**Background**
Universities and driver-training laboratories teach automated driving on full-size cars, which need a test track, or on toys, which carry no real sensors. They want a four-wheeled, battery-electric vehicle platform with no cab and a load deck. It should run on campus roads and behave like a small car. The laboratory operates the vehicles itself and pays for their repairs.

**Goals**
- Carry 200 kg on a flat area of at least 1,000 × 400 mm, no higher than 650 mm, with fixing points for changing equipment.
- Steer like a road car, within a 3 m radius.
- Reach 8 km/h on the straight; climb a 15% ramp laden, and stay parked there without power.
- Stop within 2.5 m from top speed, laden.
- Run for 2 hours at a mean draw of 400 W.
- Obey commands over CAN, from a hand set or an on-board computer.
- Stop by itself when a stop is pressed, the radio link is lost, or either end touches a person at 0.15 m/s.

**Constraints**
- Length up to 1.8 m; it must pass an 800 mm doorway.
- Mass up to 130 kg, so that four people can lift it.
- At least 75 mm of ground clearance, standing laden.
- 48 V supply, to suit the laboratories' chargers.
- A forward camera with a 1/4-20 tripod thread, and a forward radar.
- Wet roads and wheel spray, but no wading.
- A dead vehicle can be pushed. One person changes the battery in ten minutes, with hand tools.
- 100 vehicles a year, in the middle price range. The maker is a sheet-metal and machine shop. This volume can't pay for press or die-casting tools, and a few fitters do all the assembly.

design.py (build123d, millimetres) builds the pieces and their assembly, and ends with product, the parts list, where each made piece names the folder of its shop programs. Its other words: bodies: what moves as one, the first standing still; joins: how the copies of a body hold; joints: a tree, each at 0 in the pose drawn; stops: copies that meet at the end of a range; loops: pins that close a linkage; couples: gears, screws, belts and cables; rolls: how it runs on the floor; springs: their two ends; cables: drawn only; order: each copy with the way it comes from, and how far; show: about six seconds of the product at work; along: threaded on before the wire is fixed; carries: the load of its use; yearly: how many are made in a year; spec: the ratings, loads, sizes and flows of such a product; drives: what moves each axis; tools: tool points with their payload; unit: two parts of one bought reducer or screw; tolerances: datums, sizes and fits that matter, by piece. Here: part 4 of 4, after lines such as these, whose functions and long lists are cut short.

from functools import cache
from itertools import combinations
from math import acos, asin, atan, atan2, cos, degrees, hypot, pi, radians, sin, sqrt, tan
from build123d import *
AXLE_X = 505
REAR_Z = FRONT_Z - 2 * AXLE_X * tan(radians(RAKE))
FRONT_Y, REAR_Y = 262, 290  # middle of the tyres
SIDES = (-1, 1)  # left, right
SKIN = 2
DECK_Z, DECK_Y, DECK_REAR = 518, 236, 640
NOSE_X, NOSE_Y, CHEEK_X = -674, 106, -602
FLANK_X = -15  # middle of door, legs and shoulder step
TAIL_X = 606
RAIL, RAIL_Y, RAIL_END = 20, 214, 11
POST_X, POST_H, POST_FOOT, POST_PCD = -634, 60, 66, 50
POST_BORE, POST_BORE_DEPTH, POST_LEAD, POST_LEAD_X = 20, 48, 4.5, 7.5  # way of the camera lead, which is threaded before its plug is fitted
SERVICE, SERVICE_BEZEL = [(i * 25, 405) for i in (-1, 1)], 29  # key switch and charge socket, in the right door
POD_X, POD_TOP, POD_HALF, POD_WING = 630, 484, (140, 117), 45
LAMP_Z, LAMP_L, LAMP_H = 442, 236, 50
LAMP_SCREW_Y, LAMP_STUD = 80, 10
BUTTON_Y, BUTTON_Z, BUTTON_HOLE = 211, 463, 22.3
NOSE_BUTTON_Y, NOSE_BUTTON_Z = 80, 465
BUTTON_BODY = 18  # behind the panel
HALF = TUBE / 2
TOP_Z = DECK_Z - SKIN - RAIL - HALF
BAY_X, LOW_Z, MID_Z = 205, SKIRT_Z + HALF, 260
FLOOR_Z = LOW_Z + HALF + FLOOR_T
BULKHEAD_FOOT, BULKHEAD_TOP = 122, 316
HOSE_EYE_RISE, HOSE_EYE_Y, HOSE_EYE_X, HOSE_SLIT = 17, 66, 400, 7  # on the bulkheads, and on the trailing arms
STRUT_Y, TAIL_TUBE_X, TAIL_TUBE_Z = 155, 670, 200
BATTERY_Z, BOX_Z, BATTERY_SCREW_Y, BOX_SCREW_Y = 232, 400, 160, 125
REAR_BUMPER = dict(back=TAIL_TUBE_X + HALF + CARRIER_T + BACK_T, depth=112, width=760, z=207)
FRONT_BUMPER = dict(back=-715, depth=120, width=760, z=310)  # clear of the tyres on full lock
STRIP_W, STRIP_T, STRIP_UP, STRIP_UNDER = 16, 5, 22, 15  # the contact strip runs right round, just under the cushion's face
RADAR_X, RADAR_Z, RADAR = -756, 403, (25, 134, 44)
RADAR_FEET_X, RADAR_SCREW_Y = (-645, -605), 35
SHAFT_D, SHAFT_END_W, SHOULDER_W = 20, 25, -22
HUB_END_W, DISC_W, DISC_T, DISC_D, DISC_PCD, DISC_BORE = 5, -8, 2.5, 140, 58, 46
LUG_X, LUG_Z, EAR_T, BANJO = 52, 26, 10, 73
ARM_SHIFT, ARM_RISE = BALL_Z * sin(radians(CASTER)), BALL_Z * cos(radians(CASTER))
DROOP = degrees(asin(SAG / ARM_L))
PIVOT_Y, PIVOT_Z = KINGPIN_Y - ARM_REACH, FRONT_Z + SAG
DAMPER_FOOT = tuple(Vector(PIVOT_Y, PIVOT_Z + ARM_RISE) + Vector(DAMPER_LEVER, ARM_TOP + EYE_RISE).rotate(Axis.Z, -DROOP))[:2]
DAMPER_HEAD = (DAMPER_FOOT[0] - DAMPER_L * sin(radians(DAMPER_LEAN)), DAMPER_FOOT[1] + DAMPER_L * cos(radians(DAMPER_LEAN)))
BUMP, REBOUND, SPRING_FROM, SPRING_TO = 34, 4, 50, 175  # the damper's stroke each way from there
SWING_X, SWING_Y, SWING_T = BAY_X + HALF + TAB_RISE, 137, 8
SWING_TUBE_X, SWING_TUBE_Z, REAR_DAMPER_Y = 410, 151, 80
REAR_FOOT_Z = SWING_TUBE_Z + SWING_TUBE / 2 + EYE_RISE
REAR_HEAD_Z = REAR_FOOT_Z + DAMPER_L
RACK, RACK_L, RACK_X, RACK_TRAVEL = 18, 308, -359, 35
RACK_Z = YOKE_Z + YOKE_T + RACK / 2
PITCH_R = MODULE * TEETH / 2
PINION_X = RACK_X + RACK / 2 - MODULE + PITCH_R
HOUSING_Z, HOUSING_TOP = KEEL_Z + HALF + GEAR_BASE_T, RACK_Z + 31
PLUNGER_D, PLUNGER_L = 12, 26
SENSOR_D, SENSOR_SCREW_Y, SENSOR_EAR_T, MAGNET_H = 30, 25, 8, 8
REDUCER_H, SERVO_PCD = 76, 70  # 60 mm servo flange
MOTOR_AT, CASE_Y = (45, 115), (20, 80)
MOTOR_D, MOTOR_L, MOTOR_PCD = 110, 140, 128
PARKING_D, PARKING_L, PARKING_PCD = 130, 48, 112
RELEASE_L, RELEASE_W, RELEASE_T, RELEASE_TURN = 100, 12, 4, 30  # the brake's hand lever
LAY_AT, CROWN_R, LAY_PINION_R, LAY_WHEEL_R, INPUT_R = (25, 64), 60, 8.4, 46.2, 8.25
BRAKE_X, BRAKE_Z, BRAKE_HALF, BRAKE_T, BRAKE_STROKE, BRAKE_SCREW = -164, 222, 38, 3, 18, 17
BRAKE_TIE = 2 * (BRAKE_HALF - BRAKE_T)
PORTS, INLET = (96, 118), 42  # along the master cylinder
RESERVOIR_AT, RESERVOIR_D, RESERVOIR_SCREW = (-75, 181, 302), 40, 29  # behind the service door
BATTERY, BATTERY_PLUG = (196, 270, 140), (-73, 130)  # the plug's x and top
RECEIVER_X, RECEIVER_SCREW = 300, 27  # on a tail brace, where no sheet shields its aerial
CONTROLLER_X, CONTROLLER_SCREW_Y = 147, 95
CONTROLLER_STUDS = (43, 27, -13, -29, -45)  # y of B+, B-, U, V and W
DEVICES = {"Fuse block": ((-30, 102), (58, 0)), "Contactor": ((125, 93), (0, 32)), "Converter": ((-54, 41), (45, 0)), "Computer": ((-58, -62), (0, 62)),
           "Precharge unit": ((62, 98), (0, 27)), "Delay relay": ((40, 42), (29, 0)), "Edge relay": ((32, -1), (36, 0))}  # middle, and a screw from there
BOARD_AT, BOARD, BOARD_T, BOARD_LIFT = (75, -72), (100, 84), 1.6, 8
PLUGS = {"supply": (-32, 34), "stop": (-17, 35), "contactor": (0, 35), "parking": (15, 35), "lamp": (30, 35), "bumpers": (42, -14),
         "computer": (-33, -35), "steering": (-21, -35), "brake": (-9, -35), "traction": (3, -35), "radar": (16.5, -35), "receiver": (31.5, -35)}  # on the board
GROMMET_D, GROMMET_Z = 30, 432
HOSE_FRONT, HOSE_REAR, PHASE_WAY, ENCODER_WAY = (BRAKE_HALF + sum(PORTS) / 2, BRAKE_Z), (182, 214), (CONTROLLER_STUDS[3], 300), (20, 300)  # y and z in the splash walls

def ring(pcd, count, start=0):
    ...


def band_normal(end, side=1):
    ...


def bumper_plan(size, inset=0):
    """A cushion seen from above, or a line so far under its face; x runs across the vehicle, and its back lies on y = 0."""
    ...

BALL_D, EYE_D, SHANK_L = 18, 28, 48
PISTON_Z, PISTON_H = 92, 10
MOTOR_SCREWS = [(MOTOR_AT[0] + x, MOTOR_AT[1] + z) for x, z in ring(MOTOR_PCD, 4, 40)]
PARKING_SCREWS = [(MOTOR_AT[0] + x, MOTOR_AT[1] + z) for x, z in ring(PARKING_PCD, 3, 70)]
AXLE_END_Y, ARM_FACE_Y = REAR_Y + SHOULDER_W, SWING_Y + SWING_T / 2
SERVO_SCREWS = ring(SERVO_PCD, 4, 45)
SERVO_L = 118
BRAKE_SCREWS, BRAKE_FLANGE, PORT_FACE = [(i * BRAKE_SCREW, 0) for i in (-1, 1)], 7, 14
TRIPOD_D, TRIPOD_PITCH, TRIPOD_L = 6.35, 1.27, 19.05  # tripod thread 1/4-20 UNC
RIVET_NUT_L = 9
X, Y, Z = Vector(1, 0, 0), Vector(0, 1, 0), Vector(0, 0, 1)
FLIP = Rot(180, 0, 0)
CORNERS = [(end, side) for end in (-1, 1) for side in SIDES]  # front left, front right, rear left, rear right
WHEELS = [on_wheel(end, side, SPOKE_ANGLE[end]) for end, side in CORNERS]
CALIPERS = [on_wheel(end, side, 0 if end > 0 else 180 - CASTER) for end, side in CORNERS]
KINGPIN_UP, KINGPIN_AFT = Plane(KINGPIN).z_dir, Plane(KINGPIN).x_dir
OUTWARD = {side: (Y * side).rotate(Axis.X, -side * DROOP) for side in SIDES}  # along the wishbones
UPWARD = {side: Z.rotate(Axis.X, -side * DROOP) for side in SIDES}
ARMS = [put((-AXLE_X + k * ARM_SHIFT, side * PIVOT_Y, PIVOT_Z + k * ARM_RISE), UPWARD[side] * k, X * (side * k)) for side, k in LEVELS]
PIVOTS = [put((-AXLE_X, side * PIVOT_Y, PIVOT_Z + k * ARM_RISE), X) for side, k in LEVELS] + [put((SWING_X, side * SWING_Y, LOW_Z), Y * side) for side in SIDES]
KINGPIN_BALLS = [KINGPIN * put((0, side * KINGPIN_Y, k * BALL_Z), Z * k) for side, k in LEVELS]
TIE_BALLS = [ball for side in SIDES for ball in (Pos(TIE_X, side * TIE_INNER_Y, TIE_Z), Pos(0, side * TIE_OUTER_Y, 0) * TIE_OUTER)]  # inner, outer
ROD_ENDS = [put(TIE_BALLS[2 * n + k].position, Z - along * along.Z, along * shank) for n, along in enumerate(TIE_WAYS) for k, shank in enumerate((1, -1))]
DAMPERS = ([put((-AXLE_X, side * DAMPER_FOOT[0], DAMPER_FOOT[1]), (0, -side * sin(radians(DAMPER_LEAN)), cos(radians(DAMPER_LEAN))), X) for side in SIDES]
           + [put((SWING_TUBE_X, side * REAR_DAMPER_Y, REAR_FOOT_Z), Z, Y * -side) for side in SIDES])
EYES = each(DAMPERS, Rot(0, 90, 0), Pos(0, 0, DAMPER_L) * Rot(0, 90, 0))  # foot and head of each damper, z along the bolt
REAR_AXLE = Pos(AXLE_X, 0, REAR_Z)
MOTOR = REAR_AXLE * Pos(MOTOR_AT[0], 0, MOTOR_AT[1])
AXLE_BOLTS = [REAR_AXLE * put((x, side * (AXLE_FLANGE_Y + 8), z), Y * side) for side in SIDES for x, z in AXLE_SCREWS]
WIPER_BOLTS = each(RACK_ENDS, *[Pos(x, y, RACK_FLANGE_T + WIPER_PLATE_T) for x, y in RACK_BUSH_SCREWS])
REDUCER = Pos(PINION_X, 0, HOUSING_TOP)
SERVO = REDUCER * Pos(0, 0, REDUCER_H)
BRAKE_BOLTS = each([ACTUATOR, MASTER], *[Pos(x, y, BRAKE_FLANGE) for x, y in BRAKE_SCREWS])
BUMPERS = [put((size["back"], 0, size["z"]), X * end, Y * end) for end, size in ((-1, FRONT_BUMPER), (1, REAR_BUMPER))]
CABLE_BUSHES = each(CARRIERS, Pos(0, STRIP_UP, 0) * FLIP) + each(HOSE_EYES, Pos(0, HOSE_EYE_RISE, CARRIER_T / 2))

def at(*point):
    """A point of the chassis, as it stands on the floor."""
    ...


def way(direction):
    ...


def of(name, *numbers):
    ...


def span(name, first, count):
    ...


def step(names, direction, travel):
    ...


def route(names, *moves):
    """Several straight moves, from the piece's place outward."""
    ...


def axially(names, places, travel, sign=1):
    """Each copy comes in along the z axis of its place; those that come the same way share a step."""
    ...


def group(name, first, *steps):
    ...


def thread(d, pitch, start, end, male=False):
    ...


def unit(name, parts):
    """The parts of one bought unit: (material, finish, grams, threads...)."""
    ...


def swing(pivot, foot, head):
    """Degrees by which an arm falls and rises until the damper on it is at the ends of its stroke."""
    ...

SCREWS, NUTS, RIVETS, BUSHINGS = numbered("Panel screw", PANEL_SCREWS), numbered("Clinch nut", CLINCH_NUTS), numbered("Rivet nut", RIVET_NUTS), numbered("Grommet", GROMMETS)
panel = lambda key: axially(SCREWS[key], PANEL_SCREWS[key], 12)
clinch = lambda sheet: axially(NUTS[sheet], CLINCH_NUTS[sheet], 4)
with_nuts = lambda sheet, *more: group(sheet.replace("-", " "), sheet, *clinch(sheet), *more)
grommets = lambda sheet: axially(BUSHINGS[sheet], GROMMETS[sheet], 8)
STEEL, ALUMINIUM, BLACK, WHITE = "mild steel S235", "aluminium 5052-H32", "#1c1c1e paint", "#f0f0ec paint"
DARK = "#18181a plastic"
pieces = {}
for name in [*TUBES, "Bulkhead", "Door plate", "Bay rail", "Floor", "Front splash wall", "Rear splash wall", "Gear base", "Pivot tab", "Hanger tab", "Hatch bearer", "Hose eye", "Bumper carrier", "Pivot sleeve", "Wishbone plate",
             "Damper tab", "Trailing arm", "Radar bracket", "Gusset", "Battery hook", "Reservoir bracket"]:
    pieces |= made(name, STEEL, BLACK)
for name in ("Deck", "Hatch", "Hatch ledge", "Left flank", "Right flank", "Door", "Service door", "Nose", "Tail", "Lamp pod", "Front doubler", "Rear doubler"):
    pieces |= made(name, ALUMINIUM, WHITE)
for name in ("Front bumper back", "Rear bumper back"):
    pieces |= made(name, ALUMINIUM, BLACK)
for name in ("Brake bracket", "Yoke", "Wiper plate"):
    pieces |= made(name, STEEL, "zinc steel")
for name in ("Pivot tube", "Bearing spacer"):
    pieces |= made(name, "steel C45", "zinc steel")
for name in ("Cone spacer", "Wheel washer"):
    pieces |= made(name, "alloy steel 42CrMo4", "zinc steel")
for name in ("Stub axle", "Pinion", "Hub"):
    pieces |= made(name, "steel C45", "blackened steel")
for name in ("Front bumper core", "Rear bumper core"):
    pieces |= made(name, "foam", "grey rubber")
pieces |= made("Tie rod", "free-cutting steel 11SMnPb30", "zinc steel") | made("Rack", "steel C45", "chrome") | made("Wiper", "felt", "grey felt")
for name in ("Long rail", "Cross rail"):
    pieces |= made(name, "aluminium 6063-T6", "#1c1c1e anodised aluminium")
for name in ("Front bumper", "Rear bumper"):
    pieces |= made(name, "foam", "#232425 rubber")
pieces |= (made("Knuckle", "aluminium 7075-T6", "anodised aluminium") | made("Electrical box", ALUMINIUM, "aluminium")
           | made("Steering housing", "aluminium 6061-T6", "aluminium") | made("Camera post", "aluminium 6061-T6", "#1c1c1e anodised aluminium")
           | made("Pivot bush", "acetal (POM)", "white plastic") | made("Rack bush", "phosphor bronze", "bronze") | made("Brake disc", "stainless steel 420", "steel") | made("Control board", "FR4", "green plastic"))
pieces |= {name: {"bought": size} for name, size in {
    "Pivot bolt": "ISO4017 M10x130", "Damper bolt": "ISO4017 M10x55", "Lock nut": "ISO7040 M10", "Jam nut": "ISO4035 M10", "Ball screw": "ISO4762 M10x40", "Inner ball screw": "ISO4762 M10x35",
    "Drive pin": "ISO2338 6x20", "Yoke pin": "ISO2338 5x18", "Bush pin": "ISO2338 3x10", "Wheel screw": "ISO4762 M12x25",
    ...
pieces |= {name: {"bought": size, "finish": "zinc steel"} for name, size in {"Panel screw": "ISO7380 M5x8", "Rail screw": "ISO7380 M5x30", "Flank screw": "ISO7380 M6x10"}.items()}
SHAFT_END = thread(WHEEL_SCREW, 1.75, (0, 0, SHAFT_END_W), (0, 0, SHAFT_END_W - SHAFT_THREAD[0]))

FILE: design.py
for name, parts in {
    "five-spoke cast centre-lock wheel 8 in with tubeless tyre 120/55-8": {"Rim": ("aluminium", "#d2d2d4 paint", 1400), "Tyre": ("rubber NR", "#262626 rubber", 1600),
                                                                          "Tyre valve": ("rubber EPDM", "#6a6a6a rubber", 8)},
    "wedge-locking washer pair M12": {"Lock washer": ("steel", "zinc steel", 3)},
    "wheel centre cap 32 mm": {"Wheel cap": ("ABS", "#c8c8ca plastic", 4)},
    "parallel key DIN 6885 A 6x6x25": {"Wheel key": ("steel", "steel", 7)},
    "parallel key DIN 6885 A 5x5x22": {"Shaft key": ("steel", "steel", 4)},
    "high-misalignment rod end M10 male, 18 degrees, PTFE lined": {"Rod end": ("steel", "zinc steel", 42, thread(10, 1.5, (SHANK_L, 0, 0), (20, 0, 0), True)), "Rod end ball": ("steel", "steel", 12)},
    "spherical plain bearing GEH10C, 18 degrees, PTFE lined": {"Joint ring": ("steel", "steel", 8), "Joint ball": ("steel", "steel", 12)},
    "coil-over damper 204 mm, 38 mm stroke, spring 47 N/mm of 131 mm free length": {"Damper body": ("aluminium", BLACK, 260), "Damper rod": ("steel", "chrome", 160),
                                                                                    "Damper sleeve": ("steel", "steel", 17), "Coil spring": ("spring steel", "#2a3350 paint", 370)},
    "hydraulic brake caliper for a 140 mm disc": {"Caliper": ("aluminium", BLACK, 190, *[thread(6, 1, (LUG_X, k * LUG_Z, SHOULDER_W), (LUG_X, k * LUG_Z, DISC_W - 2)) for k in (-1, 1)])},
    "transaxle gearbox 40:1 with differential, sealed bearings and oil seals": {
        "Transaxle case": ("aluminium", "#a9abad paint", 4200, *[thread(6, 1, (x, CASE_Y[0], z), (x, CASE_Y[0] + 16, z)) for x, z in MOTOR_SCREWS],
                           *[thread(6, 1, (x, CASE_Y[1], z), (x, CASE_Y[1] - 16, z)) for x, z in PARKING_SCREWS]),
        "Half shaft": ("steel", "steel", 1150, SHAFT_END), "Differential": ("steel", "steel", 1300), "Layshaft": ("steel", "steel", 600), "Input pinion": ("steel", "steel", 170)},
    "brushless motor 48 V 2000 W 6000 rpm 3.2 N m with Hall sensors and encoder": {"Motor stator": ("aluminium", BLACK, 3300), "Motor rotor": ("steel", "steel", 1500)},
    "spring-applied parking brake 12 V 30 W 16 N m with a latching hand release": {"Parking brake": ("steel", BLACK, 2300), "Parking brake disc": ("steel", "steel", 200), "Release lever": ("steel", BLACK, 110)},
    "spring plunger M12 x 26, 100 N, with an acetal pad and a thread-locking patch": {"Rack plunger": ("steel", "zinc steel", 17, thread(PLUNGER_D, 1.75, (0, 0, 1), (0, 0, 1 + PLUNGER_L), True))},
    "absolute magnetic angle sensor 5 V, sealed": {"Angle sensor": ("PBT-GF30", DARK, 25)},
    "planetary reducer 60 mm 50:1": {"Reducer case": ("aluminium", BLACK, 650, *[thread(5, 0.8, (x, y, REDUCER_H), (x, y, REDUCER_H - 13)) for x, y in SERVO_SCREWS]),
                                     "Reducer output": ("steel", "steel", 300), "Reducer sun": ("steel", "steel", 100)},
    "servo motor 48 V 200 W 3000 rpm 0.64 N m with absolute encoder and CAN driver": {"Steering servo": ("aluminium", BLACK, 850), "Steering servo rotor": ("steel", "steel", 300)},
    "electric cylinder 48 V 100 W 1 kN with encoder and CAN driver": {"Brake actuator": ("aluminium", "aluminium", 850),
                                                                      "Brake actuator rod": ("steel", "chrome", 100, thread(8, 1.25, (0, 0, -BRAKE_HALF), (0, 0, 14 - BRAKE_HALF)))},
    "brake master cylinder 12.7 mm with return spring and four ports": {"Master cylinder": ("aluminium", BLACK, 260),
                                                                        "Master piston": ("steel", "steel", 45, thread(8, 1.25, (0, 0, -BRAKE_HALF), (0, 0, -BRAKE_HALF - 12), True))},
    "remote brake fluid reservoir 40 ml, translucent": {"Brake reservoir": ("PP", "#e6e2d0 plastic", 30)},
    "knurled thumb screw M5 x 8 with a 36 mm high head": {"Thumb screw": ("steel", "zinc steel", 38, thread(5, 0.8, (0, 0, 0), (0, 0, -8), True))},
    "lithium battery 48 V 20 Ah with protection board and thermistor": {"Battery": ("aluminium", "#24407a paint", 7000)},
    "brushless motor controller 48 V 60 A with CAN": {"Traction controller": ("aluminium", "aluminium", 800)},
    "fuse block 58 V with an 80 A main fuse, branch fuses of 15 A, 10 A and twice 5 A, and a return bar": {"Fuse block": ("PA6", DARK, 180)},
    "contactor 48 V 100 A with a mirror contact, coil 12 V 4 W": {"Contactor": ("PA6", DARK, 200)},
    "precharge unit 48 V, 47 ohm, with an output for a 12 V contactor coil": {"Precharge unit": ("PA6", DARK, 55)},
    "solid-state relay 60 V DC 20 A with soft start and 3 s off-delay, input 12 V": {"Delay relay": ("PA6", DARK, 70)},
    "safety relay 12 V for two 8.2 kohm contact strips, contacts 6 A": {"Edge relay": ("PA6", DARK, 60)},
    "DC-DC converter 48 V to 12 V 120 W": {"Converter": ("aluminium", "aluminium", 280)},
    "vision computer 12 V 25 W with CAN and inertial sensor": {"Computer": ("aluminium", BLACK, 600)},
    "radio control receiver 2.4 GHz 12 V with CAN and a 6 A stop contact": {"Radio receiver": ("ABS", DARK, 40)},
    "LED tail lamp 12 V 4 W with two steel studs M5": {"Tail lamp": ("PC", "#f0481c plastic", 130, *[thread(5, 0.8, (side * LAMP_SCREW_Y, 0, 0), (side * LAMP_SCREW_Y, 0, -LAMP_STUD), True) for side in SIDES])},
    "emergency stop button 22 mm with a 30 mm mushroom head and a short body, latching, normally closed 6 A": {"Stop button": ("PA6", DARK, 35, thread(22, 1, (0, 0, 0), (0, 0, -14), True))},
    "key switch 22 mm, 60 V DC 5 A": {"Key switch": ("PA6", DARK, 45, thread(22, 1, (0, 0, 0), (0, 0, -14), True))},
    "charge socket 22 mm, 60 V 10 A, with shrouded contacts": {"Charge socket": ("PA6", DARK, 25, thread(22, 1, (0, 0, 0), (0, 0, -14), True))},
    "panel nut M22x1": {"Button nut": ("PA6", DARK, 2, thread(22, 1, (0, 0, 0), (0, 0, 4)))},
    "USB camera 5 V 2 W": {"Camera": ("aluminium", "#26302e paint", 90, thread(TRIPOD_D, TRIPOD_PITCH, (0, 0, 0), (0, 0, 9)))},
    "socket cap screw 1/4-20 UNC x 3/4": {"Camera screw": ("steel", "zinc steel", 7, thread(TRIPOD_D, TRIPOD_PITCH, (0, 0, 0), (0, 0, -TRIPOD_L), True))},
    "77 GHz radar 12 V 3 W with CAN": {"Radar": ("PBT-GF30", DARK, 150, *[thread(5, 0.8, (side * RADAR_SCREW_Y, 0, 0), (side * RADAR_SCREW_Y, 0, 8)) for side in SIDES])},
    "contact strip switch 885 mm 12 V, 20 N, with an 8.2 kohm end resistor, self-adhesive": {"Front contact strip": ("PVC", "yellow plastic", 77)},
    "contact strip switch 870 mm 12 V, 20 N, with an 8.2 kohm end resistor, self-adhesive": {"Rear contact strip": ("PVC", "yellow plastic", 76)},
    "rubber grommet for a 30 mm hole": {"Grommet": ("rubber EPDM", "black rubber", 4)},
    "split rubber grommet for a 12 mm hole": {"Cable bush": ("rubber EPDM", "black rubber", 1)},
    "blind rivet nut M5 with a small countersunk head": {"Rivet nut": ("steel", "zinc steel", 2, thread(5, 0.8, (0, 0, 0), (0, 0, -RIVET_NUT_L)))},
    "hex spacer M5 x 70 female-female": {"Brake tie": ("steel", "zinc steel", 27, *[thread(5, 0.8, (0, 0, k * BRAKE_TIE / 2), (0, 0, k * (BRAKE_TIE / 2 - 10))) for k in (-1, 1)])},
    "hex spacer M5 x 20 male-female": {"Deck pillar": ("steel", "zinc steel", 12, thread(5, 0.8, (0, 0, 0), (0, 0, -8), True), thread(5, 0.8, (0, 0, RAIL), (0, 0, RAIL - 10)))},
}.items():
    pieces |= unit(name, parts)
pieces["Rivet nut"]["set"] = True

bodies = {"frame": ["Side tube-1"],
          "swing arm": [*of("Trailing arm", 1, 2), "Swing tube-1", *of("Pivot sleeve", 5, 6), *span("Pivot bush", 9, 4), *span("Damper tab", 5, 4), *of("Damper bolt", 5, 7), *of("Lock nut", 11, 13),
                        *of("Damper sleeve", 5, 7), *of("Hose eye", 5, 6), *of("Cable bush", 7, 8), "Transaxle case-1", "Motor stator-1", "Parking brake-1", *span("Axle screw", 1, 6), *of("Caliper", 3, 4), *span("Cap screw M6", 5, 11)],
          "differential": ["Differential-1"], "layshaft": ["Layshaft-1"], "motor rotor": ["Motor rotor-1", "Shaft key-3", "Input pinion-1", "Parking brake disc-1"],
          "rack": ["Rack-1", "Yoke-1", *of("Cap screw M6", 16, 17), *of("Yoke pin", 1, 2), *of("Rod end ball", 1, 3), *of("Cone spacer", 5, 7, 13, 15), *of("Inner ball screw", 1, 2)],
          "pinion": ["Pinion-1", "Shaft key-1", "Reducer output-1", "Lower bearing inner ring-1", "Upper bearing inner ring-1", "Sensor magnet-1"],
          "release lever": ["Release lever-1"], "servo rotor": ["Steering servo rotor-1", "Shaft key-2", "Reducer sun-1"],
          "brake rod": ["Brake actuator rod-1", "Master piston-1"]}
hinge = lambda name, on, moves, point, axis, **more: {"name": name, "type": "hinge", "on": on, "moves": moves, "at": at(point), "axis": way(axis), **more}
ball = lambda name, on, moves, place, **more: {"name": name, "type": "ball", "on": on, "moves": moves, "at": at(place.position), "axis": way(Plane(place).z_dir), **more}
BALL_TILT = [round(DROOP + k * 17, 1) for k in (-1, 1)]  # of a ball's 18 degrees each way, the caster leaves 17; the dampers' stroke takes 13.3 and 11
STEER_RANGE = round(degrees(RACK_TRAVEL / PITCH_R), 1)
FRONT_SWING = swing((PIVOT_Y, PIVOT_Z + ARM_RISE), DAMPER_FOOT, DAMPER_HEAD)
REAR_SWING = swing((SWING_X, LOW_Z), (SWING_TUBE_X, REAR_FOOT_Z), (SWING_TUBE_X, REAR_HEAD_Z))
joints = [hinge("steering", "frame", "pinion", REDUCER.position, Z, range=[-STEER_RANGE, STEER_RANGE]),
          hinge("servo rotor", "frame", "servo rotor", SERVO.position, Z),
          {"name": "rack", "type": "slide", "on": "frame", "moves": "rack", "at": at(RACK_X, 0, RACK_Z), "axis": way(-Y), "range": [-RACK_TRAVEL, RACK_TRAVEL]},
          # The fluid from this piston closes the calipers, whose pads are not drawn
          {"name": "brake", "type": "slide", "on": "frame", "moves": "brake rod", "at": at(BRAKE_X, 0, BRAKE_Z), "axis": way(Y), "range": [0, BRAKE_STROKE]},
          hinge("rear suspension", "frame", "swing arm", (SWING_X, 0, LOW_Z), -Y, range=REAR_SWING, holds_by=["Coil spring-3", "Damper body-3"]),
          hinge("differential", "swing arm", "differential", REAR_AXLE.position, -Y),
          hinge("layshaft", "swing arm", "layshaft", REAR_AXLE.position + Vector(LAY_AT[0], 50, LAY_AT[1]), -Y),
          hinge("motor rotor", "swing arm", "motor rotor", MOTOR.position, -Y),
          hinge("hand release", "swing arm", "release lever", MOTOR.position + Y * (CASE_Y[1] + PARKING_L), Y, range=[0, RELEASE_TURN], holds_by=["Release lever-1", "Parking brake-1"])]
loops, springs = [], []
stops = [{"joint": "hand release", "at": limit, "between": ["Release lever-1", "Parking brake-1"]} for limit in (0, RELEASE_TURN)]
for n, hand in enumerate(("left", "right")):
    side, lower, upper = SIDES[n], 2 * n + 1, 2 * n + 2
    inner, outer = lower, upper  # the tie rod's ends are numbered likewise
    for arm, name in ((lower, f"{hand} lower wishbone"), (upper, f"{hand} upper wishbone")):
        bodies[name] = [*[f"{piece}-{arm}" for piece in ("Pivot sleeve", "Wishbone plate", "Joint ring")], *span("Pivot bush", 2 * arm - 1, 2)]
    bodies[f"{hand} upper wishbone"] += [*span("Damper tab", lower, 2), f"Damper bolt-{lower}", f"Damper sleeve-{lower}", f"Lock nut-{6 + lower}"]
    bodies[f"{hand} knuckle"] = [f"Knuckle-{n + 1}", f"Caliper-{n + 1}", *span("Cap screw M6", lower, 2), *span("Bearing outer ring", lower, 2),
                                 *of("Joint ball", lower, upper), f"Rod end ball-{outer}", *of("Cone spacer", *[k + over for k in (lower, upper, 4 + outer) for over in (0, 8)]), *of("Ball screw", lower, upper, 5 + n)]
    bodies[f"{hand} tie rod"] = [f"Tie rod-{n + 1}", *of("Rod end", inner, outer), *of("Jam nut", inner, outer)]
    joints += [hinge(f"{hand} suspension", "frame", f"{hand} upper wishbone", PIVOTS[upper - 1].position, X * side, range=FRONT_SWING, holds_by=[f"Coil spring-{n + 1}", f"Damper body-{n + 1}"]),
               hinge(f"{hand} lower wishbone", "frame", f"{hand} lower wishbone", PIVOTS[lower - 1].position, X * side, range=FRONT_SWING),
               ball(f"{hand} kingpin", f"{hand} lower wishbone", f"{hand} knuckle", KINGPIN_BALLS[lower - 1] * FLIP, range={"tilt": sorted(side * limit for limit in BALL_TILT), "lean": [-3, 3], "turn": [-30, 30]}),
               ball(f"{hand} tie rod", "rack", f"{hand} tie rod", TIE_BALLS[inner - 1], range={"tilt": sorted(-side * limit for limit in BALL_TILT), "lean": [-5, 5], "turn": [-12, 12]})]
    loops += [{"type": "ball", "between": [f"{hand} upper wishbone", f"{hand} knuckle"], "at": at(KINGPIN_BALLS[upper - 1].position)},
              {"type": "ball", "between": [f"{hand} tie rod", f"{hand} knuckle"], "at": at(ROD_ENDS[outer - 1].position)}]
WHEEL_NAMES = [f"{axle} {hand}" for axle in ("front", "rear") for hand in ("left", "right")]
for n, (corner, (end, side)) in enumerate(zip(WHEEL_NAMES, CORNERS), 1):
    hand, damper = corner.split()[1], DAMPERS[n - 1]
    carrier, arm, lift = ("swing arm", "swing arm", "rear suspension") if end > 0 else (f"{hand} knuckle", f"{hand} upper wishbone", f"{hand} suspension")
    bodies[f"{corner} wheel"] = ([f"{piece}-{n}" for piece in ("Rim", "Tyre", "Tyre valve", "Hub", "Brake disc", "Wheel key", "Wheel washer", "Lock washer", "Wheel screw", "Wheel cap")] + span("Disc screw", 4 * n - 3, 4) + span("Drive pin", 3 * n - 2, 3)
                                 + ([f"Half shaft-{n - 2}"] if end > 0 else [f"Stub axle-{n}", f"Bearing spacer-{n}", *span("Bearing inner ring", 2 * n - 1, 2)]))
    bodies[f"{corner} damper"], bodies[f"{corner} damper rod"] = [f"Damper body-{n}"], [f"Damper rod-{n}", f"Coil spring-{n}"]
    joints += [hinge(f"{corner} wheel", carrier, f"{corner} wheel", WHEELS[n - 1].position, -Y),
               hinge(f"{corner} damper eye", arm, f"{corner} damper", damper.position, Plane(damper).x_dir),
               {"name": f"{corner} damper", "type": "slide", "on": f"{corner} damper", "moves": f"{corner} damper rod", "at": at((damper * Pos(0, 0, PISTON_Z)).position),
                "axis": way(Plane(damper).z_dir), "range": [-BUMP, REBOUND]}]
    loops += [{"between": [f"{corner} damper rod", "frame"], "at": at(EYES[2 * n - 1].position), "axis": way(Plane(damper).x_dir)}]
    stops += [{"joint": lift, "at": limit, "between": [f"Damper rod-{n}", f"Damper body-{n}"]} for limit in (REAR_SWING if end > 0 else FRONT_SWING)]
    springs += [{"copy": f"Coil spring-{n}", "from": [f"{corner} damper", at((damper * Pos(0, 0, SPRING_FROM)).position)], "to": [f"{corner} damper rod", at((damper * Pos(0, 0, SPRING_TO)).position)]}]

# MIG fillet welds in the steel, in jigs whose spacers set the forks, whose inner faces are then masked for the coat; the hatch ledge is spot welded and the lamp pod TIG tacked.
welds = [("Floor-1", f"Plain cross tube-{n}") for n in (1, 2)] + [("Bumper carrier-2", "Tail tube-1"), ("Hatch ledge-1", "Deck-1"), ("Lamp pod-1", "Tail-1"), ("Reservoir bracket-1", "Bay rail-1")]
for n in (1, 2):
    welds += [(f"Side tube-{n}", other) for other in (*of("Plain cross tube", 1, 2), *of("Bay post", n, n + 2))]
    welds += [(f"Top tube-{n}", other) for other in (*of("Bay post", n, n + 2), *span("Cross tube", 1, 4), "Plain cross tube-3")]
    welds += [(f"Door plate-{n}", other) for other in (*of("Bay post", n, n + 2), f"Side tube-{n}", f"Top tube-{n}", *span("Bay rail", 1, 4))]
    welds += [(f"Battery hook-{n}", f"Bay rail-{n}")] + [(gusset, other) for gusset in span("Gusset", 2 * n - 1, 2) for other in (f"Top tube-{n}", f"Lift bar-{n}")]
    welds += [(f"Hatch bearer-{n}", other) for other in of("Cross tube", 2, 3)]
    welds += [("Front splash wall-1", f"Bay post-{n}"), ("Rear splash wall-1", f"Bay post-{n + 2}")]
    welds += [(f"Keel tube-{n}", other) for other in ("Plain cross tube-1", *of("Bulkhead", 1, 2), "Gear base-1")]
    welds += [(f"Horn tube-{n}", other) for other in (*of("Bulkhead", 1, 2), f"Tower post-{n}", "Bumper carrier-1")]
    welds += [(f"Tower post-{n}", "Cross tube-1"), (f"Nose tube-{n}", f"Tower post-{n}"), (f"Nose tube-{n}", "Bumper carrier-1"), ("Plain cross tube-4", f"Bay post-{n + 2}"),
              (f"Tail strut-{n}", "Cross tube-4"), (f"Tail strut-{n}", "Tail tube-1"), (f"Tail brace-{n}", "Plain cross tube-4"), (f"Tail brace-{n}", f"Tail strut-{n}"),
              (f"Trailing arm-{n}", "Swing tube-1"), (f"Trailing arm-{n}", f"Pivot sleeve-{n + 4}"), (f"Hose eye-{n + 4}", f"Trailing arm-{n}")]
for n in range(1, 5):
    welds += [(f"Pivot tab-{n}", "Cross tube-1"), (f"Pivot tab-{n + 4}", "Plain cross tube-2"), (f"Hanger tab-{n}", "Plain cross tube-3"), (f"Damper tab-{n + 4}", "Swing tube-1"),
              (f"Damper tab-{n}", f"Wishbone plate-{2 if n < 3 else 4}"), (f"Wishbone plate-{n}", f"Pivot sleeve-{n}"), (f"Hose eye-{n}", f"Bulkhead-{(n + 1) // 2}")]
joins = [[a, b, "weld"] for a, b in welds]
joins += [[f"Pivot bush-{n}", f"Pivot sleeve-{(n + 1) // 2}", "press"] for n in range(1, 13)]
joins += [[f"Bearing outer ring-{n}", f"Knuckle-{(n + 1) // 2}", "press"] for n in range(1, 5)]
joins += [[f"Joint ring-{n}", f"Wishbone plate-{n}", "press"] for n in range(1, 5)]
joins += [[f"Drive pin-{n}", f"Hub-{(n + 2) // 3}", "press"] for n in range(1, 13)]
joins += [[f"Yoke pin-{n}", "Yoke-1", "press"] for n in (1, 2)]
joins += [[f"Wheel cap-{n}", f"Rim-{n}", "snap"] for n in range(1, 5)]
joins += [[name, "Steering housing-1", "press"] for name in (*of("Bush pin", 1, 2), "Lower bearing outer ring-1", "Upper bearing outer ring-1")] + [["Sensor magnet-1", "Pinion-1", "glue"]]
joins += [[f"Wiper-{n}", f"Wiper plate-{n}", "glue"] for n in (1, 2)]
joins += [[name, sheet, "press"] for sheet, names in NUTS.items() for name in names]
joins += [[name, "Electrical box-1", "press"] for name in span("Board standoff", 1, 4)]
joins += [[f"Flank nut-{n}", f"Door plate-{(n + 3) // 4}", "press"] for n in range(1, 9)]
joins += [[name, holder, "stake"] for holder, names in RIVETS.items() for name in names]  # pulled up by a mandrel
joins += [[name, sheet, "snap"] for sheet, names in BUSHINGS.items() for name in names]
joins += [[f"Cable bush-{n}", holder, "snap"] for n, holder in enumerate(of("Bumper carrier", 1, 2) + span("Hose eye", 1, 6), 1)]
for end in ("Front", "Rear"):  # the strips stick by their own tape
    cores = of(f"{end} bumper core", 1, 2)
    joins += [[piece, f"{end} bumper back-1", "glue"] for piece in (f"{end} bumper-1", *cores)] + [[f"{end} contact strip-1", core, "glue"] for core in cores]

# Weldments are reamed and coated before anything is fitted to them, and leads and hoses go in before the flanks; neither is a step here
order = [{"put": ["Side tube-1"]}, step(of("Plain cross tube", 1, 2), Y, 40), step("Side tube-2", Y, 40), with_nuts("Floor-1"), step("@Floor 1", Z, 40), step(span("Bay post", 1, 4), Z, 40),
         step("Plain cross tube-4", X, 60), step("Front splash wall-1", -X, 40), step("Rear splash wall-1", X, 40),
         with_nuts("Door plate-1", step(span("Flank nut", 1, 4), Y, 6)), step("@Door plate 1", -Y, 40),
         *[move for n in range(1, 5) for move in (with_nuts(f"Bay rail-{n}"), step(f"@Bay rail {n}", Z, 260))], step([*of("Battery hook", 1, 2), "Reservoir bracket-1"], Z, 20),
         with_nuts("Door plate-2", step(span("Flank nut", 5, 4), -Y, 6)), step("@Door plate 2", Y, 40),
         step(of("Top tube", 1, 2), Z, 40), step([*span("Cross tube", 1, 4), "Plain cross tube-3"], Z, 60), step(of("Hatch bearer", 1, 2), Z, 30),
         *[step(names, Y * side, 30) for n, side in enumerate(SIDES, 1) for names in (span("Gusset", 2 * n - 1, 2), f"Lift bar-{n}")],
         step(of("Keel tube", 1, 2), -Z, 40), step("Gear base-1", Z, 40),
         step("Bulkhead-2", -X, 160), step("Bulkhead-1", -X, 40), step(of("Horn tube", 1, 2), -X, 160), step("Tower post-1", -Y, 60), step("Tower post-2", Y, 60),
         step(span("Hose eye", 1, 4), Z, 20), step(of("Nose tube", 1, 2), -X, 40),
         step("Bumper carrier-1", -X, 40), step(of("Tail brace", 1, 2), X, 60), step(of("Tail strut", 1, 2), X, 60), step("Tail tube-1", -Z, 40), step("Bumper carrier-2", X, 40),
         step([*span("Pivot tab", 1, 4), *span("Hanger tab", 1, 4)], -Z, 40), step(span("Pivot tab", 5, 4), X, 40), step(sum(RIVETS.values(), []), Z, 12),
         *grommets("Front splash wall-1"), *grommets("Rear splash wall-1"), *axially(span("Cable bush", 1, 6), CABLE_BUSHES, 8)]
for n, end in enumerate(("Front", "Rear"), 1):
    out = Plane(BUMPERS[n - 1]).z_dir
    order += [group(f"{end} bumper", f"{end} bumper back-1", step(of(f"{end} bumper core", 1, 2), out, 20), step(f"{end} contact strip-1", out, 140), step(f"{end} bumper-1", out, 150)),
              step(f"@{end} bumper", out, 40), step(span("Bumper screw", 4 * n - 3, 4), -out, 45)]
rings = lambda level: [f"{level} bearing {ring}-1" for ring in ("outer ring", "inner ring")]
order += [group("steering gear", "Steering housing-1", step(rings("Lower"), Z, 55), step("Rack-1", Y, 250),
                *[group(f"wiper {n}", f"Wiper plate-{n}", step(f"Wiper-{n}", Y * -side, 10)) for n, side in enumerate(SIDES, 1)],
                *[step(name, Y * side, 80) for n, side in enumerate(SIDES, 1) for name in (f"Rack bush-{n}", f"Bush pin-{n}", f"@wiper {n}")], *axially(span("Button screw M4", 1, 4), WIPER_BOLTS, 20),
                group("pinion", "Pinion-1", step("Sensor magnet-1", -Z, 12)), step("@pinion", Z, 55), step(rings("Upper"), Z, 20), step("Rack plunger-1", -X, 20),
                step("Angle sensor-1", -Z, 10), step(of("Button screw M4", 5, 6), -Z, 20),
                group("yoke", "Yoke-1", step(of("Yoke pin", 1, 2), Z, 12)), step("@yoke", -Z, 30), step(of("Cap screw M6", 16, 17), -Z, 30)),
          step("@steering gear", Z, 380), step(span("Gear screw", 1, 4), -Z, 20),
          group("reducer", ["Reducer case-1", "Reducer output-1", "Reducer sun-1"], step("Shaft key-1", X, 10)),
          step("@reducer", Z, 60), step(span("Cap screw M5", 1, 4), Z, 20),
          group("servo", ["Steering servo-1", "Steering servo rotor-1"], step("Shaft key-2", X, 10)), step("@servo", Z, 40), step(span("Cap screw M5", 5, 4), Z, 20)]


def with_rod_end(n):
    """A rod end with its jam nut, screwed into what is there."""
    shank = Plane(ROD_ENDS[n - 1]).x_dir
    return [group(f"rod end {n}", [f"Rod end-{n}", f"Rod end ball-{n}"], step(f"Jam nut-{n}", shank, 30)), step(f"@rod end {n}", -shank, 25)]


def with_bushes(n):
    axis = Plane(PIVOTS[n - 1]).z_dir
    return [step(f"Pivot bush-{2 * n - 1}", -axis, 30), step(f"Pivot bush-{2 * n}", axis, 30), step(f"Pivot tube-{n}", axis, 115)]


def bolted(bolt, lock_nut, place, length, *onward):
    axis = Plane(place).z_dir
    return [route(bolt, axis * (length + 2), *onward), route(f"Lock nut-{lock_nut}", axis * -19, *onward)]


def with_damper(n, direction, *onward):
    return [step([f"{piece}-{n}" for piece in ("Damper body", "Damper rod", "Coil spring")] + span("Damper sleeve", 2 * n - 1, 2), direction, 60),
            *[move for k in (2 * n - 1, 2 * n) for move in bolted(f"Damper bolt-{k}", 6 + k, EYES[k - 1], 55, *onward)]]


def with_brake(n):
    out, caliper = Plane(WHEELS[n - 1]).z_dir, Plane(CALIPERS[n - 1]).x_dir
    return [step(f"Wheel key-{n}", Plane(WHEELS[n - 1]).x_dir, 10), group(f"hub {n}", f"Hub-{n}", step(span("Drive pin", 3 * n - 2, 3), out, 12)), step(f"@hub {n}", out, 55),
            step(f"Brake disc-{n}", out, 40), step(span("Disc screw", 4 * n - 3, 4), out, 15), step(f"Caliper-{n}", caliper, 40), step(span("Cap screw M6", 2 * n - 1, 2), -out, 22)]


for n, side in enumerate(SIDES, 1):
    out = Y * side
    for arm in (2 * n - 1, 2 * n):
        lugs = [step(span("Damper tab", arm - 1, 2), UPWARD[side], 20)] if arm == 2 * n else []
        order += [group(f"wishbone {arm}", f"Pivot sleeve-{arm}", step(f"Wishbone plate-{arm}", OUTWARD[side], 20), *lugs, *with_bushes(arm),
                        step([f"Joint ring-{arm}", f"Joint ball-{arm}"], -Plane(ARMS[arm - 1]).z_dir, 20)),
                  step(f"@wishbone {arm}", out, 60), *bolted(f"Pivot bolt-{arm}", arm, PIVOTS[arm - 1], 130)]
    order += [*with_damper(n, out),
              group(f"knuckle {n}", f"Knuckle-{n}", step([f"Bearing outer ring-{2 * n - 1}", f"Bearing inner ring-{2 * n - 1}"], -out, 30), step(f"Bearing spacer-{n}", out, 45),
                    step([f"Bearing outer ring-{2 * n}", f"Bearing inner ring-{2 * n}"], out, 20), step(f"Stub axle-{n}", -out, 105), *with_brake(n)),
              step(f"@knuckle {n}", out, 80), *[move for k, end in ((2 * n - 1, -1), (2 * n, 1)) for move in
                                                (step(f"Cone spacer-{k}", KINGPIN_AFT * end, 120), step(f"Cone spacer-{k + 8}", KINGPIN_UP * end, 12), step(f"Ball screw-{k}", KINGPIN_UP * end, 42))],
              step(span("Cone spacer", 2 * n + 3, 2), Z, 360), group(f"tie rod {n}", f"Tie rod-{n}", *with_rod_end(2 * n - 1), *with_rod_end(2 * n)), route(f"@tie rod {n}", Z * 70, out * 320),
              step(span("Cone spacer", 2 * n + 11, 2), Z, 12), step(f"Inner ball screw-{n}", Z, 37), step(f"Ball screw-{4 + n}", KINGPIN_UP, 42)]
order += [group("transaxle", ["Transaxle case-1", *of("Half shaft", 1, 2), "Differential-1", "Layshaft-1", "Input pinion-1"],
                group("motor", ["Motor stator-1", "Motor rotor-1"], step("Shaft key-3", X, 10)), step("@motor", -Y, 35), step(span("Cap screw M6", 9, 4), -Y, 22),
                step(["Parking brake-1", "Parking brake disc-1", "Release lever-1"], Y, 30), step(span("Cap screw M6", 13, 3), Y, 60)),
          group("swing arm", "Swing tube-1", step("Trailing arm-1", -Y, 20), step("Trailing arm-2", Y, 20), step("Pivot sleeve-5", -Y, 70), step("Pivot sleeve-6", Y, 70), step(span("Damper tab", 5, 4), Z, 20),
                step("Hose eye-5", -Y, 20), step("Hose eye-6", Y, 20), step(of("Cable bush", 7, 8), X, 8),
                *with_bushes(5), *with_bushes(6), step("@transaxle", X, 90), *axially(span("Axle screw", 1, 6), AXLE_BOLTS, 18), *with_brake(3), *with_brake(4)),
          step("@swing arm", -Z, 220), *bolted("Pivot bolt-5", 5, PIVOTS[4], 130), *bolted("Pivot bolt-6", 6, PIVOTS[5], 130), *with_damper(3, -X, X * -60, Z * -320), *with_damper(4, -X, X * -60, Z * -320),
          group("brake unit", "Brake bracket-1", *clinch("Brake bracket-1"), step(of("Brake tie", 1, 2), Z, 35),
                step(["Brake actuator-1", "Brake actuator rod-1"], -Y, 42), step(["Master cylinder-1", "Master piston-1"], Y, 55), *axially(span("Brake screw", 1, 4), BRAKE_BOLTS, 18)),
          step("@brake unit", Z, 330), *panel("brake unit"), step("Traction controller-1", Z, 330), step(SCREWS["floor"], Z, 330),
          step("Brake reservoir-1", Y, 60), *panel("reservoir"), step("Radio receiver-1", Z, 30), *panel("receiver"),
          step(["Key switch-1", "Charge socket-1"], Y, 35), step(of("Button nut", 2, 3), -Y, 30),
          group("electrical box", "Electrical box-1", step(span("Board standoff", 1, 4), -Z, 10), *clinch("Electrical box-1"), *grommets("Electrical box-1"),
                step([f"{name}-1" for name in DEVICES], Z, 30), *panel("devices"), step("Control board-1", Z, 30), step(span("Board screw", 1, 4), Z, 10)),
          step("@electrical box", Z, 130), *panel("box")]
for n, (hand, side) in enumerate(zip(("Left", "Right"), SIDES), 1):
    order += [group(f"{hand} flank", f"{hand} flank-1", *clinch(f"{hand} flank-1"), with_nuts(f"Front doubler-{n}"), step(f"@Front doubler {n}", band_normal(-1, side) * -1, 8),
                    with_nuts(f"Rear doubler-{n}"), step(f"@Rear doubler {n}", band_normal(1, side) * -1, 8), *panel(f"{hand.lower()} arches")),
              route(f"@{hand} flank", Y * (side * 12), Z * -25, Y * (side * 130)), step(span("Flank screw", 4 * n - 3, 4), Y * side, 12)]
order += [step("Battery-1", -Y, 420), route(of("Thumb screw", 1, 2), Z * 12, Y * -100), step("Door-1", -Y, 20), step("Service door-1", Y, 20), *panel("doors"),
          group("nose", "Nose-1", *clinch("Nose-1"), step("Stop button-2", -X, 40), step("Button nut-4", X, 35)), step("@nose", -X, 120), *panel("nose"),
          group("radar", "Radar bracket-1", step("Radar-1", -X, 20), *panel("radar")), route("@radar", Z * 2, X * -120), *panel("radar bracket"),
          group("tail", "Tail-1", step("Lamp pod-1", X, 40), *clinch("Tail-1"), step(["Tail lamp-1", "Stop button-1"], X, 40), step("Button nut-1", -X, 35), step(of("Lamp nut", 1, 2), -X, 12)),
          step("@tail", X, 80), *panel("tail"), step([*of("Long rail", 1, 2), "Cross rail-1", *span("Deck pillar", 1, 6)], Z, 30),
          group("camera", "Camera post-1", step("Camera-1", Z, 20), step("Camera screw-1", -Z, 70)),
          group("deck", "Deck-1", step("Hatch ledge-1", -Z, 20), *clinch("Hatch ledge-1"), step("@camera", Z, 20), *panel("post")),
          step("@deck", Z, 90), step(span("Rail screw", 1, 6), Z, 32), *panel("deck"), step("Hatch-1", Z, 20), *panel("hatch")]
for n, wheel in enumerate(WHEELS, 1):
    order += [move for names in ([f"Rim-{n}", f"Tyre-{n}", f"Tyre valve-{n}"], f"Wheel washer-{n}", f"Lock washer-{n}", f"Wheel screw-{n}", f"Wheel cap-{n}") for move in [step(names, Plane(wheel).z_dir, 100)]]


def lead(d, finish, *corners):
    """A cable round its corners at a good three diameters. A body's name starts a run that is clipped to that body; between runs it hangs free."""
    runs, through = [("frame", [])], []
    for corner in corners:
        runs.append((corner, [])) if isinstance(corner, str) else runs[-1][1].append(Vector(corner))
    for body, points in runs:
        ways = [(b - a).normalized() for a, b in zip(points, points[1:])]
        through.append([body, at(points[0]), way(ways[0])])
        for point, before, after in zip(points[1:], ways, ways[1:]):
            setback = 3.2 * d * tan(radians(before.get_angle(after) / 2))
            through += [[body, at(point - before * setback), way(before)], [body, at(point + after * setback), way(after)]]
        through.append([body, at(points[-1]), way(ways[-1])])
    return {"d": d, "finish": finish, "through": through}


def plug(name, rise):
    """The mouth of a socket on the control board, and the corner at a height above it."""
    x, y = (middle + offset for middle, offset in zip(BOARD_AT, PLUGS[name]))
    return (x, y, BOX_Z + BOARD_LIFT + BOARD_T + 7), (x, y, rise)


#   48 V, 20 Ah battery (80 A fuse)  -> contactor -> 48 V TRACTION; delay relay -> 48 V CHASSIS; through 5 A and the key switch, the converter; through 10 A, the charge socket
#   48 V TRACTION, 60 A peak         -> traction controller (10 mm2) -> motor phases U, V, W (6 mm2), with Hall sensors and encoder back to it
#                                       The precharge unit lies across the contactor; it charges the controller through 47 ohm, and feeds the coil once under 5 V are left across the contacts.
#   48 V CHASSIS, 20 A peak          -> 15 A -> steering servo, which feeds and reads the angle sensor, and 5 A -> brake actuator (1.5 mm2), each with its own driver and encoder
#   12 V, 10 A from the converter    -> computer (2 A; it feeds the camera over USB) and control board J1 (5 A fuse, 3.5 A); key off, all of it is dead and the vehicle parked
#   12 V on the board                -> tail lamp (J5, Q3), radar (J11), receiver (J12), edge relay and stop loop (J2)
#   12 V SAFE, behind the stop loop  -> precharge unit with the contactor's coil, and delay relay (J3, Q1); parking brake release (J4, Q2); enable inputs of brake (J9) and traction (J10)
#                                       In series in the loop: both stop buttons; the edge relay, which opens on a pressed strip or a broken lead; the receiver's contact, which opens on the hand set's stop or a lost link.
#                                       When it opens, traction is cut at once, the brake actuator runs to full stroke on all four discs, and the spring brake closes; steering and brake lose their supply 3 s later.
#   3.3 V on the board               -> processor, CAN transceiver, the contactor's mirror contact (J3; a welded contactor bars the restart) and the edge relay's signal (J6)
#   CAN                              -> computer (J7), steering (J8), brake (J9), traction (J10), radar (J11), receiver (J12); 120 ohm on the board and in the radar
# The leads are tied to the tubes that they lie against; ties and plugs are not drawn
RED, SHEATH, UNDER_TUBE = "red plastic", "black rubber", TOP_Z - HALF - 3
STUD_X, STUD_Z, MOTOR_X, TERMINAL_Z = CONTROLLER_X - 12, FLOOR_Z + 56, AXLE_X + MOTOR_AT[0], REAR_Z + MOTOR_AT[1] + MOTOR_D / 2 + 16
PARKING_TOP = REAR_Z + MOTOR_AT[1] + PARKING_D / 2
SERVO_PLUG_X, SERVO_PLUG_Z = PINION_X + 42, HOUSING_TOP + REDUCER_H + SERVO_L - 19
FRONT_STRIP_Z, REAR_STRIP_Z = (size["z"] + STRIP_UP for size in (FRONT_BUMPER, REAR_BUMPER))
FRONT_STRIP_X, REAR_STRIP_X = (size["back"] + end * bumper_plan(size, STRIP_UNDER + STRIP_T).bounding_box().max.Y for end, size in ((-1, FRONT_BUMPER), (1, REAR_BUMPER)))
cables = [
    *[lead(8, finish, (FLANK_X + BATTERY_PLUG[0] + dx, -146, BATTERY_Z + BATTERY_PLUG[1]), (FLANK_X + BATTERY_PLUG[0] + dx, -146, 486), (dx - 62, 92, 486), (dx - 62, 92, 440))
      for dx, finish in ((-6, RED), (6, SHEATH))],  # battery to fuse block
    lead(8, RED, (8, 114, 440), (8, 114, 496), (114, 93, 496), (114, 93, 464)),  # main fuse to contactor
    lead(8, RED, (136, 93, 464), (136, 93, 496), (STUD_X, 41, 496), (STUD_X, 41, STUD_Z)),  # contactor to B+
    lead(8, SHEATH, (8, 90, 440), (8, 90, 480), (STUD_X, 29, 480), (STUD_X, 29, STUD_Z)),  # return bar to B-
    lead(3.5, RED, (72, 93, 424), (72, 93, 459), (109, 93, 459)),  # precharge unit to both studs of the contactor
    lead(3.5, RED, (72, 112, 424), (72, 112, 459), (136, 112, 459), (136, 98, 459)),
    lead(4, SHEATH, (80, 93, 415), (103, 93, 415)),  # coil and mirror contact
    lead(5, RED, (18, 86, 420), (36, 86, 420), (36, 62, 420)),  # main fuse to delay relay, and back to the branch fuses
    lead(3.5, SHEATH, (52, 100, 424), (52, 100, 442), (52, 52, 442), (52, 52, 428)),  # input of the delay relay
    *[lead(7, "yellow plastic", (STUD_X, y, STUD_Z), (STUD_X, y, PHASE_WAY[1]), *[(x, PHASE_WAY[0] + dy, PHASE_WAY[1] + dz) for x in (200, 238)], (272, y, 322),
           "swing arm", (MOTOR_X - 45, y, 362), (MOTOR_X, y, 362), (MOTOR_X, y, TERMINAL_Z))
      for y, (dy, dz) in zip(CONTROLLER_STUDS[2:], ring(12, 3, -30))],  # motor phases
    lead(5, SHEATH, (170, 58, 245), (170, 58, ENCODER_WAY[1]), (202, *ENCODER_WAY), (238, *ENCODER_WAY), (270, 10, 305), "swing arm", (MOTOR_X - 70, -21, 316), (MOTOR_X - 22, -21, 316)),  # Hall sensors and encoder
    lead(6, SHEATH, (-78, 86, GROMMET_Z), (-244, 86, GROMMET_Z), (-268, 9, SERVO_PLUG_Z + 5), (SERVO_PLUG_X, 9, SERVO_PLUG_Z + 5)),  # steering power
    lead(3.5, SHEATH, (PINION_X + SENSOR_D / 2, 0, HOUSING_Z - 12), (-276, 0, HOUSING_Z - 12), (-276, 0, SERVO_PLUG_Z - 7), (SERVO_PLUG_X, 0, SERVO_PLUG_Z - 7)),  # angle sensor
    lead(6, SHEATH, (-78, 96, GROMMET_Z), (-200, 96, GROMMET_Z), (-200, 96, 330), (BRAKE_X, -135, 330), (BRAKE_X, -135, 291)),  # brake actuator power
    *[lead(d, SHEATH, (FLANK_X + x, 210, z + 11), (FLANK_X + x, 210, 440), (FLANK_X + x, 184, 468), (to, 114, 468), (to, 114, 440))
      for d, to, (x, z) in zip((5, 6), (-40, -14), SERVICE)],  # key switch and charge socket
    lead(5, SHEATH, (-55, 80, 415), (-55, 71, 415)),  # 48 V to the converter
    lead(5, SHEATH, (-80, 11, 412), (-80, -9, 412)),  # 12 V to the computer
    lead(5, SHEATH, *plug("supply", 462), (-30, 45, 462), (-30, 45, 434)),
    lead(4, SHEATH, *plug("computer", 431), (-8, -107, 431)),
    lead(4, SHEATH, *plug("steering", 439), (14, -107, 439), (14, 1, 439), (-236, 1, 439), (-266, -9, SERVO_PLUG_Z + 5), (SERVO_PLUG_X, -9, SERVO_PLUG_Z + 5)),
    lead(4, SHEATH, *plug("brake", 446), (-1, -107, 446), (-1, 6, 428), (-185, 6, 428), (-185, 6, 350), (BRAKE_X, -100, 350), (BRAKE_X, -100, 291)),
    lead(4, SHEATH, *plug("traction", 453), (143, -60, 453), (143, 35, 453), (143, 35, 320), (163, 70, 285), (163, 70, 245)),
    lead(5, SHEATH, *plug("radar", 462), (7, -107, 462), (7, -5, 433), (-236, -5, 433), (-290, -25, 452), (-540, -25, 452), (-640, 0, RADAR_Z), (RADAR_X, 0, RADAR_Z)),
    lead(4, SHEATH, *plug("receiver", 431), (250, -107, 431), (RECEIVER_X - 8, -STRUT_Y, 370), (RECEIVER_X - 8, -STRUT_Y, MID_Z + HALF + 18)),
    lead(4, SHEATH, *plug("contactor", 449), (64, 84, 449), (64, 84, 424)),
    lead(5, SHEATH, *plug("stop", 445), (44, 2, 445), (44, 2, 426)),  # stop loop: to the edge relay, and from its terminals to the buttons at tail and nose and to the receiver
    lead(5, SHEATH, (54, 8, 426), (54, 8, 444), (140, -10, 437), (250, -10, 437), (330, BUTTON_Y, UNDER_TUBE), (TAIL_X - BUTTON_BODY, BUTTON_Y, UNDER_TUBE)),
    lead(3.5, SHEATH, (4, 1, 422.5), (-236, 1, 422.5), (-290, 22, 440), (-560, 22, 440), (-630, NOSE_BUTTON_Y, NOSE_BUTTON_Z), (NOSE_X + SKIN + BUTTON_BODY, NOSE_BUTTON_Y, NOSE_BUTTON_Z)),
    lead(4, SHEATH, (36, -10, 426), (36, -10, 470), (145, -115, 436), (250, -115, 436), (RECEIVER_X + 2, -STRUT_Y - 8, 370), (RECEIVER_X + 2, -STRUT_Y - 8, MID_Z + HALF + 18)),
    lead(3.5, SHEATH, *plug("bumpers", 440), (28, -10, 440), (28, -10, 426)),

    lead(4, SHEATH, *plug("parking", 431), (90, -10, 428), (240, -12, 428), (300, 104, 428), (370, 104, UNDER_TUBE), (430, 104, UNDER_TUBE),
         "swing arm", (MOTOR_X, 100, PARKING_TOP + 20), (MOTOR_X, 100, PARKING_TOP)),
    lead(4, SHEATH, *plug("lamp", 434), (125, -21, 434), (250, -21, 434), (330, -21, UNDER_TUBE), (480, -21, UNDER_TUBE), (570, 0, LAMP_Z), (POD_X, 0, LAMP_Z)),
    lead(3.5, SHEATH, (4, 8, 418), (-14, 8, 418), (-60, 7, 434), (-236, 7, 434), (-290, 28, 446), (-430, 28, 446),
         *[(x, y, FRONT_STRIP_Z) for x, y in ((-450, 28), (-540, 28), (-620, 0))], (FRONT_STRIP_X, 0, FRONT_STRIP_Z)),  # front strip
    lead(3.5, SHEATH, (22, 6, 426), (22, 6, 478), (145, -104, 437), (300, -104, 437), (370, -125, UNDER_TUBE), (570, -125, UNDER_TUBE), (590, -125, 395), (630, -60, 395), (630, 0, 300),
         (630, 0, REAR_STRIP_Z), (REAR_STRIP_X, 0, REAR_STRIP_Z)),  # rear strip
    lead(3.5, SHEATH, (-108, -60, 426), (-120, -60, 426), (-120, -2, 426), (-236, -2, 426), (-290, -28, 442), (-560, -28, 442), (POST_X + POST_LEAD_X, 0, 442), (POST_X + POST_LEAD_X, 0, DECK_Z + POST_H)),  # camera
]
# Brake hoses: from the reservoir down to the master cylinder, and from its four ports to the calipers' banjos; the front bows are made 30 longer than drawn, for full lock
HOSE_Y, HOSE_Z, ARM_HOSE_Y = HOSE_REAR[0], BULKHEAD_TOP + HOSE_EYE_RISE, ARM_FACE_Y + HOSE_EYE_RISE
OUTLET = Vector(RESERVOIR_AT) + Vector(-RESERVOIR_D / 2 - 8, RESERVOIR_D / 2 + 2, -18)
cables += [lead(8, SHEATH, OUTLET, (BRAKE_X, OUTLET.Y, OUTLET.Z), (BRAKE_X, BRAKE_HALF + INLET, OUTLET.Z - 4), (BRAKE_X, BRAKE_HALF + INLET, BRAKE_Z + 28))]
for side, hand, port, caliper in zip(SIDES, ("left", "right"), PORTS, CALIPERS):
    port_y, way_y, rear, banjo = BRAKE_HALF + port, HOSE_FRONT[0] + 5 * side, AXLE_X + BANJO, (caliper * Pos(BANJO, 0, SHOULDER_W - 12)).position
    cables += [lead(6, SHEATH, (BRAKE_X - PORT_FACE, port_y, BRAKE_Z), (-193, port_y, BRAKE_Z), (-211, way_y, BRAKE_Z), (-248, way_y, BRAKE_Z), (-258, side * HOSE_EYE_Y, BRAKE_Z + 20),
                    (-330, side * HOSE_EYE_Y, HOSE_Z), (-570, side * HOSE_EYE_Y, HOSE_Z), f"{hand} knuckle", banjo - Y * (side * 41), banjo),
               lead(6, SHEATH, (BRAKE_X + PORT_FACE, port_y, BRAKE_Z), (-128, port_y, BRAKE_Z), (-90, side * HOSE_Y, 208 + 6 * side), (245, side * HOSE_Y, HOSE_REAR[1]),
                    "swing arm", (HOSE_EYE_X - 20, side * ARM_HOSE_Y, SWING_TUBE_Z), (HOSE_EYE_X + 25, side * ARM_HOSE_Y, SWING_TUBE_Z), (470, side * HOSE_Y, 195),
                    (rear, side * HOSE_Y, 195), (rear, side * HOSE_Y, REAR_Z), (rear, side * (REAR_Y + SHOULDER_W - 12), REAR_Z))]

JACKING = -0.5, 0.8  # on full lock the caster raises the outer wheel and lowers the inner one, and their wishbones swing so many degrees
GEARING = CROWN_R / LAY_PINION_R, LAY_WHEEL_R / INPUT_R
product = {
    "name": "Four-wheeled autonomous vehicle platform with Ackermann steering",
    "yearly": 100,
    "pieces": pieces,
    "bodies": bodies,
    "joins": joins,
    # The yoke is screwed to its rack and both are reamed in one go; the rack's holes are then eased to a slip fit, and the two stay a pair. Each rack bush is reamed with the housing likewise.
    "tolerances": {"together": [["Rack", "Yoke"], ["Steering housing", "Rack bush"]]},
    "joints": joints,
    "loops": loops,
    "stops": stops,
    "springs": springs,
    "couples": [{"follows": "rack", "drive": "steering", "ratio": round(radians(PITCH_R), 6), "between": ["Rack-1", "Pinion-1"]},
                {"follows": "servo rotor", "drive": "steering", "ratio": 50, "between": ["Reducer sun-1", "Reducer output-1"], "unit": True},
                # Straight ahead; in a bend the differential lets the wheels turn unequally
                *[{"follows": f"{corner} wheel", "drive": "differential", "ratio": 1, "between": [f"Half shaft-{n}", "Differential-1"], "unit": True} for n, corner in enumerate(WHEEL_NAMES[2:], 1)],
                {"follows": "layshaft", "drive": "differential", "ratio": -GEARING[0], "between": ["Layshaft-1", "Differential-1"], "unit": True},
                {"follows": "motor rotor", "drive": "layshaft", "ratio": -GEARING[1], "between": ["Input pinion-1", "Layshaft-1"], "unit": True}],
    # Motor torque x ratio x 0.9; the peaks are the drivers' current limits. The control board caps the speed by the steering angle, at 7 km/h on full lock, so that both rear wheels stay down.
    "drives": [{"joint": "differential", "by": ["Motor stator-1", "Motor rotor-1"], "rated": 115, "peak": 140, "speed": 900, "brake": True},
               {"joint": "steering", "by": ["Steering servo-1", "Steering servo rotor-1"], "rated": 28, "peak": 44, "speed": 300},
               {"joint": "brake", "by": ["Brake actuator-1", "Brake actuator rod-1"], "rated": 1000, "peak": 1200, "speed": 60}],
    "tools": [{"on": "Deck-1", "at": at(0, 0, DECK_Z), "payload_kg": 200}],  # clamped to the long rails, through the slots
    "carries": [{"on": of("Long rail", 1, 2), "newtons": 1960}],
    "rolls": {"along": [-1, 0, 0], "wheels": [[f"{corner} wheel", f"Tyre-{n}"] for n, corner in enumerate(WHEEL_NAMES, 1)], "driven_by": "rear left wheel"},  # both rear wheels drive
    "cables": cables,
    "order": order,
    "show": [{"move": {"differential": 240}, "seconds": 1.5}, {"move": {"brake": BRAKE_STROKE, "left suspension": 11, "right suspension": 11, "rear suspension": 6}, "seconds": 0.5}, {"light": True, "seconds": 0.5},
             {"move": {"brake": 0, "left suspension": 0, "right suspension": 0, "rear suspension": 0}, "seconds": 0.5},
             {"move": {"steering": STEER_RANGE, "left suspension": JACKING[0], "right suspension": JACKING[1]}, "seconds": 0.7},
             {"move": {"steering": -STEER_RANGE, "left suspension": JACKING[1], "right suspension": JACKING[0]}, "seconds": 1.2},
             {"move": {"steering": 0, "left suspension": 0, "right suspension": 0}, "seconds": 0.6}, {"move": {"differential": 0}, "seconds": 1.5}],
    "spec": {"grams": 100000, "volts": 48, "watts": 400, "run_hours": 2},
}
